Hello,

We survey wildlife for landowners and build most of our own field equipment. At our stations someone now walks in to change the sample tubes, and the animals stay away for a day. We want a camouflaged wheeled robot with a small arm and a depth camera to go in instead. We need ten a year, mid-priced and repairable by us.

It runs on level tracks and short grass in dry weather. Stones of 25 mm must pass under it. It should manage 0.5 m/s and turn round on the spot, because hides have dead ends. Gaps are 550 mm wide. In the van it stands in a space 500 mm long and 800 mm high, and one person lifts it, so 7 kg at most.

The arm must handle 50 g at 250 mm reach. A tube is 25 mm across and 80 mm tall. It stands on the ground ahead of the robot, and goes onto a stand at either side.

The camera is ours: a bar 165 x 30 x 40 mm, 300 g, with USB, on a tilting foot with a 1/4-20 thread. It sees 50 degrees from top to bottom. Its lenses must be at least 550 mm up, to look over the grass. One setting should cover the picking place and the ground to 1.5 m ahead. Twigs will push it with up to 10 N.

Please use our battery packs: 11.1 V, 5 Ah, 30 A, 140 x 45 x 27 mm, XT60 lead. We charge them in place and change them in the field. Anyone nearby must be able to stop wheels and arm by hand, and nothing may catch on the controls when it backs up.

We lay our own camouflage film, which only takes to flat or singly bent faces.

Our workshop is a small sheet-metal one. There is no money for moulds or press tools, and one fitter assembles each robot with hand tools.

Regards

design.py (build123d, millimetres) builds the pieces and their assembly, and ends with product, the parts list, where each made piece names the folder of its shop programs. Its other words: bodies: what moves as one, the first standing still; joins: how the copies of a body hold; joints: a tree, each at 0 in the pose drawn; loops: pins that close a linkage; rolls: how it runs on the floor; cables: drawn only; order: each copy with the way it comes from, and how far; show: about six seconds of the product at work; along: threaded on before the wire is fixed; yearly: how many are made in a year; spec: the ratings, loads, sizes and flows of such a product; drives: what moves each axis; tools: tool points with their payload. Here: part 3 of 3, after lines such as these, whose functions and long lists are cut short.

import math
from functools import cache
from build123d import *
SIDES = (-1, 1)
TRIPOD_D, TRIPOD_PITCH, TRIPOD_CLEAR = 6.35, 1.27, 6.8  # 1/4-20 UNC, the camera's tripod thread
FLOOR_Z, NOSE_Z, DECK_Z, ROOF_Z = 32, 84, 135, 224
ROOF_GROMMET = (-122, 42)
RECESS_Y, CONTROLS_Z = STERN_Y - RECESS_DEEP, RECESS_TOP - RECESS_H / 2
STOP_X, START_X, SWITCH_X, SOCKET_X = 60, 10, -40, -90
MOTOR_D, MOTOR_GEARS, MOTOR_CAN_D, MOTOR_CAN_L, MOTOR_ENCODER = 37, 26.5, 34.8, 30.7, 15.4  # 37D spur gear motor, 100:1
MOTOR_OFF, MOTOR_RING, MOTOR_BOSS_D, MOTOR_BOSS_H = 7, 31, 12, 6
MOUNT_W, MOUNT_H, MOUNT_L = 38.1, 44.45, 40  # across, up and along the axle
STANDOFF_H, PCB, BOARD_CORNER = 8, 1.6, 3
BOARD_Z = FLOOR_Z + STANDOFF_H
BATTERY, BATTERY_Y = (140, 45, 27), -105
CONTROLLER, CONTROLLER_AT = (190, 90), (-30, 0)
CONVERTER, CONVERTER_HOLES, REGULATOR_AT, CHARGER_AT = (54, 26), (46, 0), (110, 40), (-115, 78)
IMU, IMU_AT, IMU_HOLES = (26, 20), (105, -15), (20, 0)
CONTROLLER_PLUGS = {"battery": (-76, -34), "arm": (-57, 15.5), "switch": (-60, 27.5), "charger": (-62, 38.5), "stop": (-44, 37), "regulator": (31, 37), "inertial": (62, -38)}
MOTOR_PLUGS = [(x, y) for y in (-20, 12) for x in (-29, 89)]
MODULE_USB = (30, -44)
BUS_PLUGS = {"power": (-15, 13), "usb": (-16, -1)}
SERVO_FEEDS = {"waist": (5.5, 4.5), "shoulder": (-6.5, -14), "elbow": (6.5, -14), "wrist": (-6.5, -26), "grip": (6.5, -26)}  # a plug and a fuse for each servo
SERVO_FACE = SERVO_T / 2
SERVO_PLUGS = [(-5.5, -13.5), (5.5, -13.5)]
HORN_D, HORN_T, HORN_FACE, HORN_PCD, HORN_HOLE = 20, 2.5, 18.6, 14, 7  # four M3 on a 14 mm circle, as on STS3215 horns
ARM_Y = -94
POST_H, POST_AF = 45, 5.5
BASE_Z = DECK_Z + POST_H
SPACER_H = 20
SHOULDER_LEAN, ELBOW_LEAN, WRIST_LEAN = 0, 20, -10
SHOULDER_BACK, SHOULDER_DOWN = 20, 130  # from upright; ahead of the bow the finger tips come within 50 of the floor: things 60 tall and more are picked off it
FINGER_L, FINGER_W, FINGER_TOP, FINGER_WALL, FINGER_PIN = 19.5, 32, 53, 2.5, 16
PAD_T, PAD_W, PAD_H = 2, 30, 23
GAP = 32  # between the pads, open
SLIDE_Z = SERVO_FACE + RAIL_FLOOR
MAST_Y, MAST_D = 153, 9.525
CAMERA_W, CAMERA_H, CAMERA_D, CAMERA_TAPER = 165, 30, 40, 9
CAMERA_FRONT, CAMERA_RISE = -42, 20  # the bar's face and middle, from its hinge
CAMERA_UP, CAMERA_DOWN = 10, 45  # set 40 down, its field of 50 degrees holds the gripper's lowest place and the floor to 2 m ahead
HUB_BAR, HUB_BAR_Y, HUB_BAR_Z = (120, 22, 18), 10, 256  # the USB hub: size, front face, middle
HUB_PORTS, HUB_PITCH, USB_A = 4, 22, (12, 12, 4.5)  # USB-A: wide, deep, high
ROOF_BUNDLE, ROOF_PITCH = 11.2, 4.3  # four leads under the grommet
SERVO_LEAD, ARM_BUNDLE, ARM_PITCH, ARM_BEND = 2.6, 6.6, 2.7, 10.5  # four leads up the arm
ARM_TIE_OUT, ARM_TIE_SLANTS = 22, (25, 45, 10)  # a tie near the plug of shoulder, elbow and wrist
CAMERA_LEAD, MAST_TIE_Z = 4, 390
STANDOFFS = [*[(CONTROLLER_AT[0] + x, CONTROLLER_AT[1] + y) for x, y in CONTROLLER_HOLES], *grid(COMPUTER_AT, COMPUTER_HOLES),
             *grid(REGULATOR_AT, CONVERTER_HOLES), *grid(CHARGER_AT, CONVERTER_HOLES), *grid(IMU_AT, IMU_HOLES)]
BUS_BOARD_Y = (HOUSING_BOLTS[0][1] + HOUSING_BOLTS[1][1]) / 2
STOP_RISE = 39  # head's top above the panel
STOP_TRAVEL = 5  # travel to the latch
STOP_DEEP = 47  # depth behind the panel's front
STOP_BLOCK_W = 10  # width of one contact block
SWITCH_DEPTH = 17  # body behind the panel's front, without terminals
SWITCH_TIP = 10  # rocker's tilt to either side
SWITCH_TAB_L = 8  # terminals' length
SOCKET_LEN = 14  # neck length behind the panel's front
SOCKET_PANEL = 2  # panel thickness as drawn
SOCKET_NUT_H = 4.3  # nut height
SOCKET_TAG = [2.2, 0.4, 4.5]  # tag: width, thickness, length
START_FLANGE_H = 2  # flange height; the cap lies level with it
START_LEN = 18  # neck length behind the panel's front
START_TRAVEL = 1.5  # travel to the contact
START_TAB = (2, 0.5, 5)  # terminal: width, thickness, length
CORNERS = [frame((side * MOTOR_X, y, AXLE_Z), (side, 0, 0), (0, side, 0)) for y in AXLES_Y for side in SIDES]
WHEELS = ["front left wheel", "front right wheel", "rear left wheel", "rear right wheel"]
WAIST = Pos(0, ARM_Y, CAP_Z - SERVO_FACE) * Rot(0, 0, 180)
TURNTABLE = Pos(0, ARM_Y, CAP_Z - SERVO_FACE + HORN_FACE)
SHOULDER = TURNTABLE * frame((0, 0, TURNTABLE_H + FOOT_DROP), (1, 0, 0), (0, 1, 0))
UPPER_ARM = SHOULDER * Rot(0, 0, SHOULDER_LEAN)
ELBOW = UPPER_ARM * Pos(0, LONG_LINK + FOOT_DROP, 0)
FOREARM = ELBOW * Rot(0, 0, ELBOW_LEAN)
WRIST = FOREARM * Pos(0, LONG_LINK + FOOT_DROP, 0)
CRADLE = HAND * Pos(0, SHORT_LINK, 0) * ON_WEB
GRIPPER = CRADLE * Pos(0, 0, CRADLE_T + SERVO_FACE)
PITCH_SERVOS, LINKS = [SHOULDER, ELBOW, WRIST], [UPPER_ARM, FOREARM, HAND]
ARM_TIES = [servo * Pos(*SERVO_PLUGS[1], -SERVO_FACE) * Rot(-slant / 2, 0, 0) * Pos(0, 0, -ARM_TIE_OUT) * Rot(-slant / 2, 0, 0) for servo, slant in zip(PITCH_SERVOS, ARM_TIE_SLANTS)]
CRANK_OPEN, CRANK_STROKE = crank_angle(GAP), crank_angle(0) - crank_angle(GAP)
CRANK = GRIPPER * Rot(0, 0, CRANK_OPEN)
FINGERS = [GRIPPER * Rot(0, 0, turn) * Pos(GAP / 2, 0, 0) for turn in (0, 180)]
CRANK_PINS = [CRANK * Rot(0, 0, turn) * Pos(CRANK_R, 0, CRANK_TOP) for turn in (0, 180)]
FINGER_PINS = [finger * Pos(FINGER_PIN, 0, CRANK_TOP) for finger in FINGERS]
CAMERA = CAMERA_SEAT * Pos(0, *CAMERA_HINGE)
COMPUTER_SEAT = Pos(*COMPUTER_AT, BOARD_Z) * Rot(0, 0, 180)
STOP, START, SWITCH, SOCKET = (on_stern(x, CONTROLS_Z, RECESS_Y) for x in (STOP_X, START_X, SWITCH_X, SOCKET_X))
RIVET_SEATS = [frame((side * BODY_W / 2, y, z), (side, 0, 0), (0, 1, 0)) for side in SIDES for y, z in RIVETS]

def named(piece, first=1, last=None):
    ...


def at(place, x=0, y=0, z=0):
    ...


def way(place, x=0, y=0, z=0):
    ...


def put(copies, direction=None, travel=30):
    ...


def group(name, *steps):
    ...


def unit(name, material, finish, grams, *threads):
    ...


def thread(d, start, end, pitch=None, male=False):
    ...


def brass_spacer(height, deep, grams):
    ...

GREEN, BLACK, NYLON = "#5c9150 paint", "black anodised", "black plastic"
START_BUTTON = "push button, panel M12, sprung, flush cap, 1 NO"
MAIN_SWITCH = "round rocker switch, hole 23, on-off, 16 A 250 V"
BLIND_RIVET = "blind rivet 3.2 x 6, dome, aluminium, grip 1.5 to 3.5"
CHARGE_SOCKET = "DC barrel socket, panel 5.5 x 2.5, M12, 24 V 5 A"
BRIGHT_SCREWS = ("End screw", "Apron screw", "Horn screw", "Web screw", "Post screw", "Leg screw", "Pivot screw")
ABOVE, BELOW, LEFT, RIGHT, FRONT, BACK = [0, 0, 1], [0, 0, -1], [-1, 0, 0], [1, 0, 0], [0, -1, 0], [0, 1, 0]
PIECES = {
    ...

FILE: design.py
    "Start button nut": unit(START_BUTTON, "brass, nickel-plated", "nickel", 2, thread(12, (0, 0, -SOCKET_PANEL), (0, 0, -SOCKET_PANEL - SOCKET_NUT_H), 1)),
    "Main switch body": unit(MAIN_SWITCH, "pa6", NYLON, 6),
    "Main switch rocker": unit(MAIN_SWITCH, "pc", NYLON, 2.5),
    "Charge socket": unit(CHARGE_SOCKET, "pa6, glass-filled", NYLON, 2, thread(12, (0, 0, -14), (0, 0, 0), 1, male=True)),
    "Charge socket nut": unit(CHARGE_SOCKET, "brass, nickel-plated", "nickel", 2, thread(12, (0, 0, -SOCKET_PANEL), (0, 0, -SOCKET_PANEL - SOCKET_NUT_H), 1)),
    "Charge socket contacts": unit(CHARGE_SOCKET, "brass, nickel-plated", "nickel", 0.55),
    "Grommet": {**unit("rubber grommet for a 20 mm hole, 20 x 15, 1.5 mm panel", "rubber", "black rubber", 1.9), "flexible": True},
    **{tie: {**unit("cable tie 2.5 x 100", "pa66", NYLON, 0.3), "flexible": True} for tie in ("Roof tie", "Mast tie", "Arm tie")},
    "Rivet": {**unit(BLIND_RIVET, "aluminium AlMg3.5", "aluminium", 0.16), "set": True},
    "Rivet mandrel": unit(BLIND_RIVET, "mild steel", "zinc steel", 0.18),
    "Camera screw": unit("button head screw 1/4-20 x 5/16", "steel", "zinc steel", 3.5, thread(TRIPOD_D, (0, 0, 0), (0, 0, -7.9), male=True)),
    "Post": brass_spacer(POST_H, 8, 9),
    "Spacer": brass_spacer(SPACER_H, SPACER_H / 2, 3.5),
    **{name: {"bought": size, **({"finish": "zinc steel"} if name in BRIGHT_SCREWS else {})} for size, names in {
        "BEARING 6805": ["Waist bearing outer", "Waist bearing inner"],
        "BEARING 6801": ["Axle bearing outer", "Axle bearing inner"],
        "CLINCH M3": ["Tray nut", "Shell nut", "Strap nut", "Beam nut"],
        "CLINCH M4": ["Mast nut"],
        "STANDOFF M2.5x8": ["Standoff"],
        "ISO7380 M3x5": ["Horn screw", "Apron screw"],
        "ISO7380 M3x6": ["Panel screw", "Hatch screw", "Strap screw", "Bus board screw", "Leg screw", "Beam screw"],
        "ISO7380 M3x8": ["Post screw", "End screw", "Pivot screw", "Motor screw", "Web screw", "Rod screw"],
        "ISO7380 M3x10": ["Cradle screw"],
        "ISO7380 M3x12": ["Finger screw"],
        "ISO7380 M4x6": ["Keeper screw"],
        "ISO7380 M4x8": ["Mount screw"],
        "ISO10642 M3x8": ["Crank screw"],
        "ISO7045 M2x6": ["Foot screw"],
        "ISO7045 M2x10": ["Cap screw", "Gripper servo screw", "Rail screw"],
        "ISO7045 M2.5x6": ["Board screw"],
        "ISO4762 M3x25": ["Turntable screw"],
        "ISO4762 M3x55": ["Housing screw"],
        "ISO4762 M4x12": ["Wheel screw", "Clamp screw"],
        "ISO4762 M4x20": ["Pinch screw"],
        "ISO4026 M3x4": ["Set screw"],
        "INSERT M3x5": ["Insert"],
        "INSERT M3x3": ["Cradle insert"],
        "ISO10511 M3": ["Web nut"],
        "ISO7089 M4": ["Wheel washer"],
    }.items() for name in names},
}


def pitch_servo(n):
    """What turns with the case of servo n: shoulder 2, elbow 3, wrist 4."""
    return [f"Servo case-{n}", f"Servo foot-{n - 1}", f"Pivot bush-{n - 1}", f"Pivot screw-{n - 1}", f"Arm tie-{n - 1}", *named("Foot screw", 4 * n - 7, 4 * n - 4)]


def link_on(n):
    """What turns with the horn of servo n."""
    return [f"Servo horn-{n}", f"Long link-{n - 1}" if n < 4 else "Short link-1", *named("Horn screw", 4 * n - 7, 4 * n - 4), *named("Web nut", 4 * n - 7, 4 * n - 4)]


BODIES = {
    "chassis": ["Tray-1"],
    **{wheel: [*[f"{piece}-{n}" for piece in ("Motor shaft", "Wheel hub", "Axle bearing inner", "Rim", "Tyre", "Tyre foam", "Wheel washer", "Wheel screw")], *named("Set screw", 2 * n - 1, 2 * n)] for n, wheel in enumerate(WHEELS, 1)},
    "turntable": ["Servo horn-1", "Turntable-1", "Waist bearing inner-1", *named("Turntable screw", 1, 4), *pitch_servo(2)],
    "upper arm": [*link_on(2), *named("Web screw", 1, 4), *pitch_servo(3)],
    "forearm": [*link_on(3), *named("Web screw", 5, 8), *pitch_servo(4)],
    "hand": [*link_on(4), "Cradle-1", "Servo case-5", "Rail-1", "Cradle insert-1", "Apron screw-1", *named("Cradle screw", 1, 4), *named("Gripper servo screw", 1, 2), *named("Rail screw", 1, 2)],
    "crank": ["Servo horn-5", "Crank-1", *named("Crank screw", 1, 4), *named("Rod sleeve", 1, 2), *named("Rod screw", 1, 2)],
    **{f"{side} rod": [f"Rod-{n}"] for n, side in enumerate(("right", "left"), 1)},
    **{f"{side} finger": [f"Finger-{n}", f"Pad-{n}", f"Rod sleeve-{n + 2}", f"Finger screw-{n}", f"Insert-{n}"] for n, side in enumerate(("right", "left"), 1)},
    "camera": ["Camera bar-1", *named("Camera lens", 1, 2)],
    "stop button": ["Stop button head-1"],
    "start button": ["Start button cap-1"],
    "rocker": ["Main switch rocker-1"],
}


def hinge(name, on, moves, place, axis, limits=None, **more):
    return {"name": name, "type": "hinge", "on": on, "moves": moves, "at": at(place), "axis": axis, **({"range": limits} if limits else {}), **more}


GRIP_AXIS = way(GRIPPER, z=1)
JOINTS = [
    *[hinge(wheel, "chassis", wheel, corner, RIGHT) for wheel, corner in zip(WHEELS, CORNERS)],
    hinge("waist", "chassis", "turntable", TURNTABLE, ABOVE, [-150, 150]),
    hinge("shoulder", "turntable", "upper arm", SHOULDER, RIGHT, [-SHOULDER_BACK - SHOULDER_LEAN, SHOULDER_DOWN - SHOULDER_LEAN]),  # the limits stored in the servo; the arm's program keeps the hand off mast, camera and body
    hinge("elbow", "upper arm", "forearm", ELBOW, RIGHT, [-100 - ELBOW_LEAN, 100 - ELBOW_LEAN]),
    hinge("wrist", "forearm", "hand", WRIST, RIGHT, [-90 - WRIST_LEAN, 90 - WRIST_LEAN]),
    hinge("grip", "hand", "crank", CRANK * Pos(0, 0, HORN_FACE), GRIP_AXIS, [0, CRANK_STROKE]),
    *[hinge(f"{side} rod", "crank", f"{side} rod", pin, GRIP_AXIS) for side, pin in zip(("right", "left"), CRANK_PINS)],
    *[{"name": f"{side} finger", "type": "slide", "on": "hand", "moves": f"{side} finger", "at": at(place, FINGER_L / 2, 0, SLIDE_Z), "axis": way(place, x=-1), "range": [0, GAP / 2]} for side, place in zip(("right", "left"), FINGERS)],
    hinge("camera tilt", "chassis", "camera", CAMERA, RIGHT, [-CAMERA_UP, CAMERA_DOWN], holds_by=["Camera foot-1", "Camera bar-1"]),
    {"name": "stop button", "type": "slide", "on": "chassis", "moves": "stop button", "at": at(STOP, z=STOP_RISE), "axis": FRONT, "range": [0, STOP_TRAVEL]},
    {"name": "start button", "type": "slide", "on": "chassis", "moves": "start button", "at": at(START, z=START_FLANGE_H), "axis": FRONT, "range": [0, START_TRAVEL]},
    hinge("main switch", "chassis", "rocker", SWITCH, LEFT, [0, 2 * SWITCH_TIP]),
]

LOCKED = [  # screws that turn or shake: their name and count, how many go into one copy, and the first of these copies
    ("Wheel screw", 4, 1, "Wheel hub", 1), ("Set screw", 8, 2, "Wheel hub", 1), ("Motor screw", 12, 3, "Gear motor", 1), ("Turntable screw", 4, 4, "Servo horn", 1),
    ("Horn screw", 12, 4, "Servo horn", 2), ("Crank screw", 4, 4, "Servo horn", 5), ("Pivot screw", 3, 1, "Servo case", 2), ("Rod screw", 2, 2, "Crank", 1), ("Finger screw", 2, 1, "Insert", 1),
]
JOINS = [
    *[[nut, "Tray-1", "press"] for nut in named("Tray nut", 1, 17) + named("Standoff", 1, len(STANDOFFS))],
    *[[nut, "Shell-1", "press"] for nut in named("Shell nut", 1, 5)],
    *[[f"Axle bearing inner-{n}", f"Wheel hub-{n}", "press"] for n in range(1, 5)],
    *[[nut, "Battery strap-1", "press"] for nut in named("Strap nut", 1, 2)],
    *[[nut, "Roof beam-1", "press"] for nut in ["Beam nut-1", *named("Mast nut", 1, 2)]],
    *[[nut, "Camera bracket-1", "press"] for nut in named("Mast nut", 3, 4)],
    ["Cushion-1", "Battery strap-1", "glue"],
    *[[f"Tyre-{n}", f"Rim-{n}", "glue"] for n in range(1, 5)],
    *[[f"Pad-{n}", f"Finger-{n}", "glue"] for n in (1, 2)],
    *[["Mast-1", clamp, "clamp"] for clamp in named("Mast clamp", 1, 2)],
    ["Mast tie-1", "Mast-1", "tie"],
    *[[insert, piece, "press"] for insert, piece in (("Insert-1", "Finger-1"), ("Insert-2", "Finger-2"), ("Cradle insert-1", "Cradle-1"))],  # melted in, and held by their knurls
    ["Wi-Fi stick-1", "USB hub-1", "press"],  # gripped by the socket's spring fingers
    *[[f"Rivet mandrel-{n}", f"Rivet-{n}", "crimp"] for n in range(1, len(RIVET_SEATS) + 1)],  # its head stays caught in the set rivet
    ["Waist bearing outer-1", "Bearing cap-1", "press"],
    ["Waist bearing inner-1", "Turntable-1", "glue"],  # retaining compound, which sets once the horn's screws are tight
    ["Main switch body-1", "Rear panel-1", "snap"],
    ["Grommet-1", "Shell-1", "snap"],
    *[[copy, f"{piece}-{first + k // each}", "glue"] for screw, count, each, piece, first in LOCKED for k, copy in enumerate(named(screw, 1, count))],  # threadlocker, which a key undoes
]


def drive_steps(n, out):
    """Gear motor n, its bearing and its hub on their mount, and the mount on the tray. The inner ring is backed from the channel while the hub is pressed in."""
    return [group(f"drive {n}", put(f"Motor mount-{n}"), put([f"Gear motor-{n}", f"Motor shaft-{n}"], [-v for v in out], 60), put(named("Motor screw", 3 * n - 2, 3 * n), out, MOUNT_L + 5),
                  put([f"Axle bearing outer-{n}", f"Axle bearing inner-{n}"], out, 15), put(named("Keeper screw", 2 * n - 1, 2 * n), out, 15),
                  put(f"Wheel hub-{n}", out, 45), put(named("Set screw", 2 * n - 1, 2 * n), ABOVE, 20)),
            put(f"@drive {n}", ABOVE, 80), put(named("Mount screw", 4 * n - 3, 4 * n), BELOW, 15)]


def wheel_steps(n, out):
    return [group(f"wheel {n}", put(f"Rim-{n}"), put([f"Tyre-{n}", f"Tyre foam-{n}"], out, 70)), put(f"@wheel {n}", out, 70),
            put(f"Wheel washer-{n}", out, 40), put(f"Wheel screw-{n}", out, 50)]


def servo_steps(n):
    """Servo n goes into its foot."""
    first = 4 * n - 7
    return [put([f"Servo case-{n}", f"Servo horn-{n}"], way(PITCH_SERVOS[n - 2], y=1), 40), put(named("Foot screw", first, first + 1), RIGHT, 15), put(named("Foot screw", first + 2, first + 3), LEFT, 15)]


def link_steps(n, link):
    """The link of servo n is slid over its horn and pivot."""
    return [put(link, way(LINKS[n - 2], y=1), 40), put(named("Horn screw", 4 * n - 7, 4 * n - 4), RIGHT, 15), put(f"Pivot bush-{n - 1}", LEFT, 10), put(f"Pivot screw-{n - 1}", LEFT, 15)]


def limb_steps(n, name):
    up, down = way(LINKS[n - 2], y=1), way(LINKS[n - 2], y=-1)
    return [group(name, put(f"Long link-{n - 1}"), put(f"Servo foot-{n}", up), put(named("Web screw", 4 * n - 7, 4 * n - 4), up), put(named("Web nut", 4 * n - 7, 4 * n - 4), down, 10), *servo_steps(n + 1)),
            *link_steps(n, f"@{name}")]


def finger_steps(n, out):
    """The rod and its sleeve go between the finger's bar and bridge; then the finger slides into the rail."""
    return [group(f"rod {n}", put(f"Rod-{n}"), put(f"Rod sleeve-{n + 2}", GRIP_AXIS, 10)),
            group(f"finger {n}", put(f"Finger-{n}"), put(f"Insert-{n}", GRIP_DOWN, 10), put(f"@rod {n}", [-v for v in out], 30), put(f"Finger screw-{n}", GRIP_AXIS, 40)),
            put(f"@finger {n}", out, 40)]


OUTWARD = [way(corner, z=1) for corner in CORNERS]
GRIP_DOWN = way(GRIPPER, z=-1)
ORDER = [
    put("Tray-1"), put(named("Tray nut", 1, 5), RIGHT, 10), put(named("Tray nut", 6, 10), LEFT, 10), put(named("Tray nut", 11, 13), FRONT, 10),
    put(named("Tray nut", 14, 17), ABOVE, 10), put(named("Standoff", 1, len(STANDOFFS)), BELOW, 15),
    *[step for n, out in enumerate(OUTWARD, 1) for step in drive_steps(n, out)],
    put(["Controller board-1", "Computer-1", "Regulator-1", "Charger-1", "Inertial board-1"], ABOVE, 60), put(named("Board screw", 1, len(STANDOFFS)), ABOVE),
    # every lead is plugged on the boards now; those of the roof are drawn up through the grommet as the cover comes down, and those of the controls hang out at the stern
    group("beam", put("Roof beam-1"), put(["Beam nut-1", *named("Mast nut", 1, 2)], BELOW, 20)),
    group("cover", put("Shell-1"), put(named("Shell nut", 1, 3), FRONT, 10), put(named("Shell nut", 4, 5), BELOW, 10),
          put("Side panel-1", LEFT), put("Side panel-2", RIGHT), *[put([f"Rivet-{n}", f"Rivet mandrel-{n}"], way(seat, z=1), 15) for n, seat in enumerate(RIVET_SEATS, 1)],
          put("Grommet-1", ABOVE, 15), put("@beam", BELOW, 40), put("Beam screw-1", ABOVE, 15), put("Mast clamp-1", ABOVE), put(named("Clamp screw", 1, 2), ABOVE),
          put("Deck doubler-1", BELOW), put(named("Post screw", 1, 4), BELOW), put(named("Post", 1, 4), ABOVE),
          put(named("Hub leg", 1, 2), ABOVE), put(named("Leg screw", 1, 2), ABOVE), put("USB hub-1", ABOVE), put(named("Leg screw", 3, 4), FRONT, 15), put("Wi-Fi stick-1", BACK, 20)),
    put("@cover", ABOVE, 70), put(named("Panel screw", 1, 5), LEFT, 15), put(named("Panel screw", 6, 10), RIGHT, 15),
    put("Mast-1", ABOVE), put("Pinch screw-1", RIGHT),
    {"put": ["Roof tie-1"], "in_place": "tied"},
    group("controls", put("Rear panel-1"), put(["Stop button body-1", "Stop button head-1"], BACK), put("Stop button nut-1", FRONT), put("Stop button contacts-1", FRONT),
          put(["Start button body-1", "Start button cap-1"], BACK, 40), put("Start button nut-1", FRONT),
          put(["Main switch body-1", "Main switch rocker-1"], BACK, 40), put(["Charge socket-1", "Charge socket contacts-1"], BACK), put("Charge socket nut-1", FRONT)),
    put("@controls", BACK, 90), put(named("Panel screw", 11, 16), BACK, 15),
    *[step for n, out in enumerate(OUTWARD, 1) for step in wheel_steps(n, out)],
    group("arm base", put("Bearing cap-1"), put(["Waist bearing outer-1", "Waist bearing inner-1"], ABOVE, 15),
          put("Turntable-1", ABOVE), put(["Servo case-1", "Servo horn-1"], BELOW), put("Servo foot-1", ABOVE), put(named("Turntable screw", 1, 4), ABOVE, 45),
          put(named("Cap screw", 1, 2), ABOVE),  # only now, when the horn has centred the servo
          put("Waist housing-1", BELOW, 60), put("End screw-1", FRONT, 15),
          put("Base plate-1", BELOW), put(named("Housing screw", 1, 4), ABOVE, 70), put(named("Spacer", 1, 4), BELOW),
          put("Bus board-1", BELOW), put(named("Bus board screw", 1, 4), BELOW, 15)),
    put("@arm base", ABOVE, 80), put(named("Post screw", 5, 8), ABOVE),
    *servo_steps(2), *limb_steps(2, "upper arm"), *limb_steps(3, "forearm"),
    group("cradle", put("Cradle-1"), put("Cradle insert-1", way(GRIPPER, y=-1), 10)),
    group("gripper", put("Short link-1"), put("@cradle", GRIP_AXIS), put(named("Cradle screw", 1, 4), GRIP_AXIS), put(named("Web nut", 9, 12), GRIP_DOWN, 10),
          put(["Servo case-5", "Servo horn-5"], GRIP_AXIS, 40), put(named("Gripper servo screw", 1, 2), GRIP_DOWN, 15),
          put("Rail-1", GRIP_AXIS), put(named("Rail screw", 1, 2), GRIP_AXIS), put("Apron screw-1", way(GRIPPER, y=-1), 15),
          put("Crank-1", GRIP_AXIS), put(named("Crank screw", 1, 4), GRIP_AXIS), *finger_steps(1, RIGHT), *finger_steps(2, LEFT),
          put(named("Rod sleeve", 1, 2), GRIP_AXIS, 40), put(named("Rod screw", 1, 2), GRIP_AXIS, 40), put("Pad-1", LEFT, 10), put("Pad-2", RIGHT, 10)),
    *link_steps(4, "@gripper"), {"put": named("Arm tie", 1, 3), "in_place": "tied"},
    group("head", put("Camera bracket-1"), put(named("Mast nut", 3, 4), ABOVE, 10), put(["Camera foot-1", "Camera bar-1", *named("Camera lens", 1, 2)], ABOVE),
          put("Camera screw-1", BELOW, 60), put("Mast clamp-2", BELOW), put(named("Clamp screw", 3, 4), BELOW)),
    put("@head", ABOVE), put("Pinch screw-2", LEFT), {"put": ["Mast tie-1"], "in_place": "tied"},
    group("strap", put("Battery strap-1"), put(named("Strap nut", 1, 2), ABOVE, 40), put("Cushion-1", BELOW, 40)),
    group("pack", put("Battery hatch-1"), put("Battery-1", ABOVE, 40), put("@strap", ABOVE, 40), put(named("Strap screw", 1, 2), BELOW, 15)),
    put("@pack", BELOW, 45), put(named("Hatch screw", 1, 4), BELOW, 15),
]


def via(x, y, z, heading=None, body="chassis"):
    return [body, [x, y, z], heading]


def cable(d, *stops, finish="black rubber"):
    """A stop without a heading takes the way from the one before to the one after."""
    points = [Vector(*stop[1]) for stop in stops]
    between = lambda k: (points[k + 1] - points[k]).normalized() + (points[k] - points[k - 1]).normalized()
    return {"d": d, "finish": finish, "through": [[body, point, list(Vector(*(heading or between(k))).normalized())] for k, (body, point, heading) in enumerate(stops)]}


def bus_socket(place, side, body, out):
    return via(*at(place, *SERVO_PLUGS[side], -SERVO_FACE), way(place, z=-out), body)


def on_controller(x, y):
    return CONTROLLER_AT[0] + x, CONTROLLER_AT[1] + y


def controller_plug(name, dx=0, dy=0, heading=ABOVE, lift=0):
    x, y = on_controller(*CONTROLLER_PLUGS[name])
    return via(x + dx, y + dy, BOARD_TOP + lift, heading)


def on_bus_board(place, heading, dx=0, dy=0, lift=0):
    return via(place[0] + dx, ARM_Y + BUS_BOARD_Y + place[1] + dy, BASE_Z - SPACER_H + 3.5 + lift, heading)


def through_roof(i, j):
    """One of four leads, side by side through the tie and the grommet."""
    return [via(ROOF_GROMMET[0] + i * ROOF_PITCH / 2, ROOF_GROMMET[1] + j * ROOF_PITCH / 2, z, ABOVE) for z in (ROOF_Z - 9, ROOF_Z - 2)]


def motor_lead(corner, plug):
    x, y, z = at(corner, 0, -MOTOR_OFF - 11, -MOTOR_GEARS - MOTOR_CAN_L - 9.5)
    side, end = math.copysign(1, x), math.copysign(1, y)
    return cable(3.5, via(x, y, z, [-side, 0, 0]), via(side * 42, y, 66, ABOVE), via(side * 46, y - end * 26, 90, [0, -end, 0]), via(plug[0], plug[1] + end * 22, 84), via(*plug, 60, BELOW), via(*plug, BOARD_TOP, BELOW), finish="grey plastic")


def battery_wire(pin):
    """Long enough to let the hatch down before the plug is pulled."""
    return cable(4, via(-BATTERY[0] / 2, BATTERY_Y + 16, FLOOR_Z + BATTERY[2] / 2 + pin * 2.5, LEFT), via(-92 + pin * 2.5, BATTERY_Y + 16, 68, ABOVE), via(-106 + pin * 3.6, -64, 108, BACK),
                 controller_plug("battery", pin * 3.6, 0, BELOW, 34), controller_plug("battery", pin * 3.6, 0, BELOW), finish="red plastic" if pin < 0 else "black rubber")


def stern_wire(d, plug, dx, dy, x, y, z):
    """Its loop lets the rear panel be drawn out and wired at the stern."""
    start = controller_plug(plug, dx, dy)
    return cable(d, start, controller_plug(plug, dx, dy, lift=30), via((2 * start[1][0] + x) / 3, -2 + dy, z - 50, ABOVE), via((start[1][0] + 2 * x) / 3, 32, z + 14, BACK), via(x, y - 12, z, BACK), via(x, y, z, BACK), finish="red plastic")

def arm_trunk():
    """The way that the leads of shoulder, elbow, wrist and gripper share, as far as each tie."""
    on = lambda place, body, point, heading: via(*at(place, *point), way(place, *heading), body)
    tie = lambda k, body: on(ARM_TIES[k], body, (0, 0, 0), (0, 0, 1))
    turn = lambda k, body: on(ARM_TIES[k] * Pos(0, ARM_BEND, 0) * Rot(ARM_TIE_SLANTS[k], 0, 0), body, (0, 0, ARM_BEND), (0, 1, 0))
    return [[via(-32, -98, 173, LEFT), via(-49, -86, 185, [-0.2, 0.7, 0.7]), via(-50, -50, 210, [0, 0.4, 1]), via(-50, -66, 248, [0, -0.7, 0.7], "turntable"), tie(0, "turntable")],
            [turn(0, "turntable"), on(UPPER_ARM, "upper arm", (8, 28, -47), (0, 1, 0)), tie(1, "upper arm")],
            [turn(1, "upper arm"), on(FOREARM, "forearm", (6, 22, -52), (0, 1, -0.8)), on(FOREARM, "forearm", (6, 62, -66), (0, 1, 0.1)), tie(2, "forearm")],
            [turn(2, "forearm"), on(WRIST, "forearm", (0, 6, -31), (-0.7, 0.5, -0.5)), on(WRIST, "forearm", (-20, 15, -24), (-0.3, 0.3, 1.1)),
             on(CRADLE, "hand", (*SERVO_PLUGS[0], 0), (0, 0, 1))]]


def servo_lead(joint, legs, slot, place, socket, body):
    """From the servo's own plug on the bus board along so many legs of the trunk, in which it lies at slot."""
    across, stops = Vector(0, 1, 0), []
    for on, point, heading in (stop for leg in arm_trunk()[:legs] for stop in leg):
        run = Vector(*heading).normalized()
        across = (across - run * across.dot(run)).normalized()
        stops.append(via(*(Vector(*point) + (across * slot[0] + across.cross(run) * slot[1]) * ARM_PITCH / 2), heading, on))
    if legs == 4:
        stops[-1] = arm_trunk()[-1][-1]
    x, y, z = on_bus_board(SERVO_FEEDS[joint], ABOVE)[1]
    _, out_y, out_z = stops[0][1]
    run = Vector(-17 - x, out_y - y).normalized()
    bend = via(*(Vector(x, y, out_z) + run * (out_z - z)), list(run))
    return cable(SERVO_LEAD, via(x, y, z, ABOVE), bend, *stops, bus_socket(place, socket, body, -1))


BOARD_TOP = BOARD_Z + PCB
USB_X, USB_Y, USB_Z = at(COMPUTER_SEAT, 54.5, 0, PCB + 4)
HUB_END_X, HUB_Y = -HUB_BAR[0] / 2, HUB_BAR_Y + HUB_BAR[1] / 2
REG_X, REG_Y, REG_Z = *REGULATOR_AT, BOARD_TOP + 10
# Supply, all. No two kinds of lead share a plug, and all go pin to pin:
#   11.1 V pack, 30 A, by an XT60 and 4 mm2 wire to the controller, where it parts into four fused branches; 24.6 A with every motor stalled
#   wheel rail, 8.5 A peak: 10 A fuse, 16 A relay K1, four DRV8871 limited to 2.1 A, each to a gear motor by a six-wire JST XH lead (3 A) that brings its encoder back
#   arm rail, 13.5 A peak: 15 A fuse, 16 A relay K2, XT30 (15 A) and 1.5 mm2 lead to the bus board; from there each servo (2.7 A stalled, with its own driver
#     and magnetic encoder) has its own 3 A resettable fuse, Molex SPOX plug (3 A) and three-wire lead of 0.34 mm2
#   control rail, 2.6 A: 5 A fuse, main switch (JST VH), then the regulator (Mini-Fit), the controller module, and the coils of K1 and K2,
#     each through one contact of the stop button and one of a small two-pole relay K3, whose coil lies beside K1's: the switch, the button or a pulled plug
#     drops both motor rails, and K3 keeps them off until the start button bridges its first contact; the six wires of both buttons share a Micro-Fit plug
#   charging, 2 A: a 19 V supply in the socket, the charger, whose diode keeps the socket dead, a two-pin SPOX plug, a 3 A fuse
#   5 V, 5 A from the regulator: computer (3 A) and USB hub, which feeds the depth camera (0.5 A) and the Wi-Fi stick
#   5 V, 0.1 A from the controller module: four encoders and the inertial board
#   USB from the computer: controller module, bus board, hub. No brakes, no fan.
#   The controller senses the wheel rail, so that its program can keep the motors still when the start button brings it back.
CABLES = [
    *[battery_wire(pin) for pin in SIDES],
    cable(3, via(SOCKET_X, RECESS_Y - SOCKET_LEN - SOCKET_TAG[2], CONTROLS_Z, FRONT), via(-100, 96, 176), via(-146, 68, 160), via(-150, 84, 104), via(CHARGER_AT[0] - 13, CHARGER_AT[1], REG_Z, BELOW), finish="red plastic"),
    cable(3, via(CHARGER_AT[0] + 13, CHARGER_AT[1] - 5, REG_Z, ABOVE), via(-100, 56, 70, FRONT), controller_plug("charger", heading=BELOW, lift=10), controller_plug("charger", heading=BELOW), finish="red plastic"),
    *[stern_wire(2.4, "switch", pin * 2, 0, SWITCH_X, RECESS_Y - SWITCH_DEPTH - SWITCH_TAB_L, CONTROLS_Z + pin * 3.5) for pin in SIDES],
    *[stern_wire(1.6, "stop", side * 1.5, -pin * 1.5, STOP_X + side * STOP_BLOCK_W / 2, RECESS_Y - STOP_DEEP + 1, CONTROLS_Z + pin * 14) for side in SIDES for pin in SIDES],
    *[stern_wire(1.6, "stop", -4.5, -pin * 1.5, START_X, RECESS_Y - START_LEN - START_TAB[2], CONTROLS_Z + pin * 2.5) for pin in SIDES],
    cable(3, controller_plug("regulator"), via(8, 28, 66), via(40, 20, 70, RIGHT), via(78, 30, 70), via(REG_X - 13, REG_Y, REG_Z, BELOW), finish="red plastic"),
    cable(3, via(REG_X + 13, REG_Y + 5, REG_Z, ABOVE), via(112, 68, 72), via(72, 104, 66), via(38, 130, 46, LEFT), via(*at(COMPUTER_SEAT, -21, -28.5, PCB + 1.7), FRONT)),
    cable(3, via(REG_X + 13, REG_Y - 5, REG_Z, ABOVE), via(70, 20, 130), via(-60, 34, 176), *through_roof(1, 1), via(-103, 43, 238, RIGHT), via(-68, HUB_Y + 5, 233, RIGHT), via(HUB_END_X + 8, HUB_Y + 5, HUB_BAR_Z - HUB_BAR[2] / 2, ABOVE)),
    cable(4.6, controller_plug("arm"), controller_plug("arm", lift=40), via(-108, 26, 160), *through_roof(1, -1), via(-113, 21, 243, [0.4, -1, 0]), via(-96, -8, 229), via(-76, -40, 194), via(-60, -66, 170),
          on_bus_board(BUS_PLUGS["power"], RIGHT, -24), on_bus_board(BUS_PLUGS["power"], RIGHT)),
    *[motor_lead(corner, on_controller(*plug)) for corner, plug in zip(CORNERS, MOTOR_PLUGS)],
    cable(2.5, via(IMU_AT[0], IMU_AT[1] + 7, BOARD_TOP + 6, ABOVE), via(88, -28, 66), via(48, -42, 62), controller_plug("inertial", heading=BELOW), finish="grey plastic"),
    cable(3.5, via(USB_X, USB_Y - 18, USB_Z, LEFT), via(-72, 58, 56), via(-66, 34, 68, FRONT), via(-67, -34, 68, FRONT), via(-46, -66, 56), via(-17, -71, 48, RIGHT), via(0, -54, BOARD_TOP + 4, BACK), via(*on_controller(*MODULE_USB), BOARD_TOP + 4, BACK)),
    cable(3.2, via(USB_X, USB_Y, USB_Z + 7, LEFT), via(-82, USB_Y + 2, 80), via(-118, 56, 170), *through_roof(-1, 1), via(-113, 42, 244), via(-86, 26, 252), via(HUB_END_X, HUB_Y, HUB_BAR_Z - 3, RIGHT)),
    cable(3.2, via(USB_X, USB_Y, USB_Z, LEFT), via(-90, USB_Y - 4, 78), via(-124, 44, 170), *through_roof(-1, -1), via(-119, 23, 239, [0.4, -1, 0]), via(-101, -11, 229), via(-78, -47, 194), via(-56, -78, 169),
          on_bus_board(BUS_PLUGS["usb"], RIGHT, -18), on_bus_board(BUS_PLUGS["usb"], RIGHT)),
    cable(CAMERA_LEAD, via(*at(CAMERA, 8, CAMERA_FRONT + CAMERA_D, CAMERA_RISE), BACK, "camera"), via(10, 160, 606), via(14, 184, 565), via(15, 172, 525), via(4, 142, 498), via(-16, 136, 455),
          via(-(MAST_D + CAMERA_LEAD) / 2, MAST_Y, MAST_TIE_Z, BELOW), via(-11, 148, 340), via(-10, 118, 280), via(-28, 70, 258), via(-1.5 * HUB_PITCH, HUB_BAR_Y + HUB_BAR[1], HUB_BAR_Z, FRONT)),
    cable(SERVO_LEAD, on_bus_board(SERVO_FEEDS["waist"], ABOVE), bus_socket(WAIST, 0, "chassis", -1)),
    servo_lead("shoulder", 1, (1, -1), SHOULDER, 1, "turntable"),
    servo_lead("elbow", 2, (1, 1), ELBOW, 1, "upper arm"),
    servo_lead("wrist", 3, (-1, -1), WRIST, 1, "forearm"),
    servo_lead("grip", 4, (-1, 1), GRIPPER, 0, "hand"),
]


def arm_pose(shoulder, elbow, wrist):
    """Degrees forward from the straight, upright arm."""
    return {"shoulder": shoulder - SHOULDER_LEAN, "elbow": elbow - ELBOW_LEAN, "wrist": wrist - WRIST_LEAN}


# Both drives are rated at 12 V; the pack gives 12.6 V full and 11.1 V half spent
SERVO_DRIVE = {"rated": 0.98, "peak": 2.9, "speed": 270, "brake": False}  # the maker's figures; the level arm with its payload asks 0.77 N m. The gripper's servo stores a torque limit of 0.3 N m
WHEEL_DRIVE = {"rated": 0.7, "peak": 1.2, "speed": 600, "brake": False}  # rated: at a quarter of the motor's 5.5 A stall current; peak: at the driver's limit

product = {
    "name": "Four-wheel rover with a five-servo arm and a depth camera",
    "yearly": 10,
    "pieces": PIECES,
    "bodies": BODIES,
    "joins": JOINS,
    "joints": JOINTS,
    "loops": [{"between": [f"{side} rod", f"{side} finger"], "at": at(pin), "axis": GRIP_AXIS} for side, pin in zip(("right", "left"), FINGER_PINS)],
    "drives": [
        *[{"joint": wheel, "by": [f"Gear motor-{n}", f"Motor shaft-{n}"], **WHEEL_DRIVE} for n, wheel in enumerate(WHEELS, 1)],
        *[{"joint": joint, "by": [f"Servo case-{n}", f"Servo horn-{n}"], **SERVO_DRIVE} for n, joint in enumerate(("waist", "shoulder", "elbow", "wrist", "grip"), 1)],
    ],
    "tools": [{"on": "Rail-1", "at": at(GRIPPER, z=FINGER_TOP - PAD_H / 2), "payload_kg": 0.05}],
    "rolls": {"along": FRONT, "wheels": [[wheel, f"Tyre-{n}"] for n, wheel in enumerate(WHEELS, 1)]},
    "cables": CABLES,
    "order": ORDER,
    "show": [
        {"move": {"roll": 250}, "seconds": 1},
        {"move": arm_pose(105, 0, 26), "seconds": 1},
        {"move": arm_pose(128, 0, 26), "seconds": 0.6},
        {"move": {"grip": 60}, "seconds": 0.5},
        {"move": arm_pose(75, 0, 26), "seconds": 0.7},
        {"move": {"waist": 90, **arm_pose(90, 0, 64)}, "seconds": 1},
        {"move": {"grip": 0}, "seconds": 0.4},
        {"move": {"waist": 0, "shoulder": 0, "elbow": 0, "wrist": 0, "roll": 0}, "seconds": 1.3},
    ],
    "spec": {
        "grams": 5100,
        "volts": 11.1,
        "loads": [{"joint": joint, "newton_metres": SERVO_DRIVE["peak"]} for joint in ("shoulder", "grip")],  # a servo stalled
    },
}
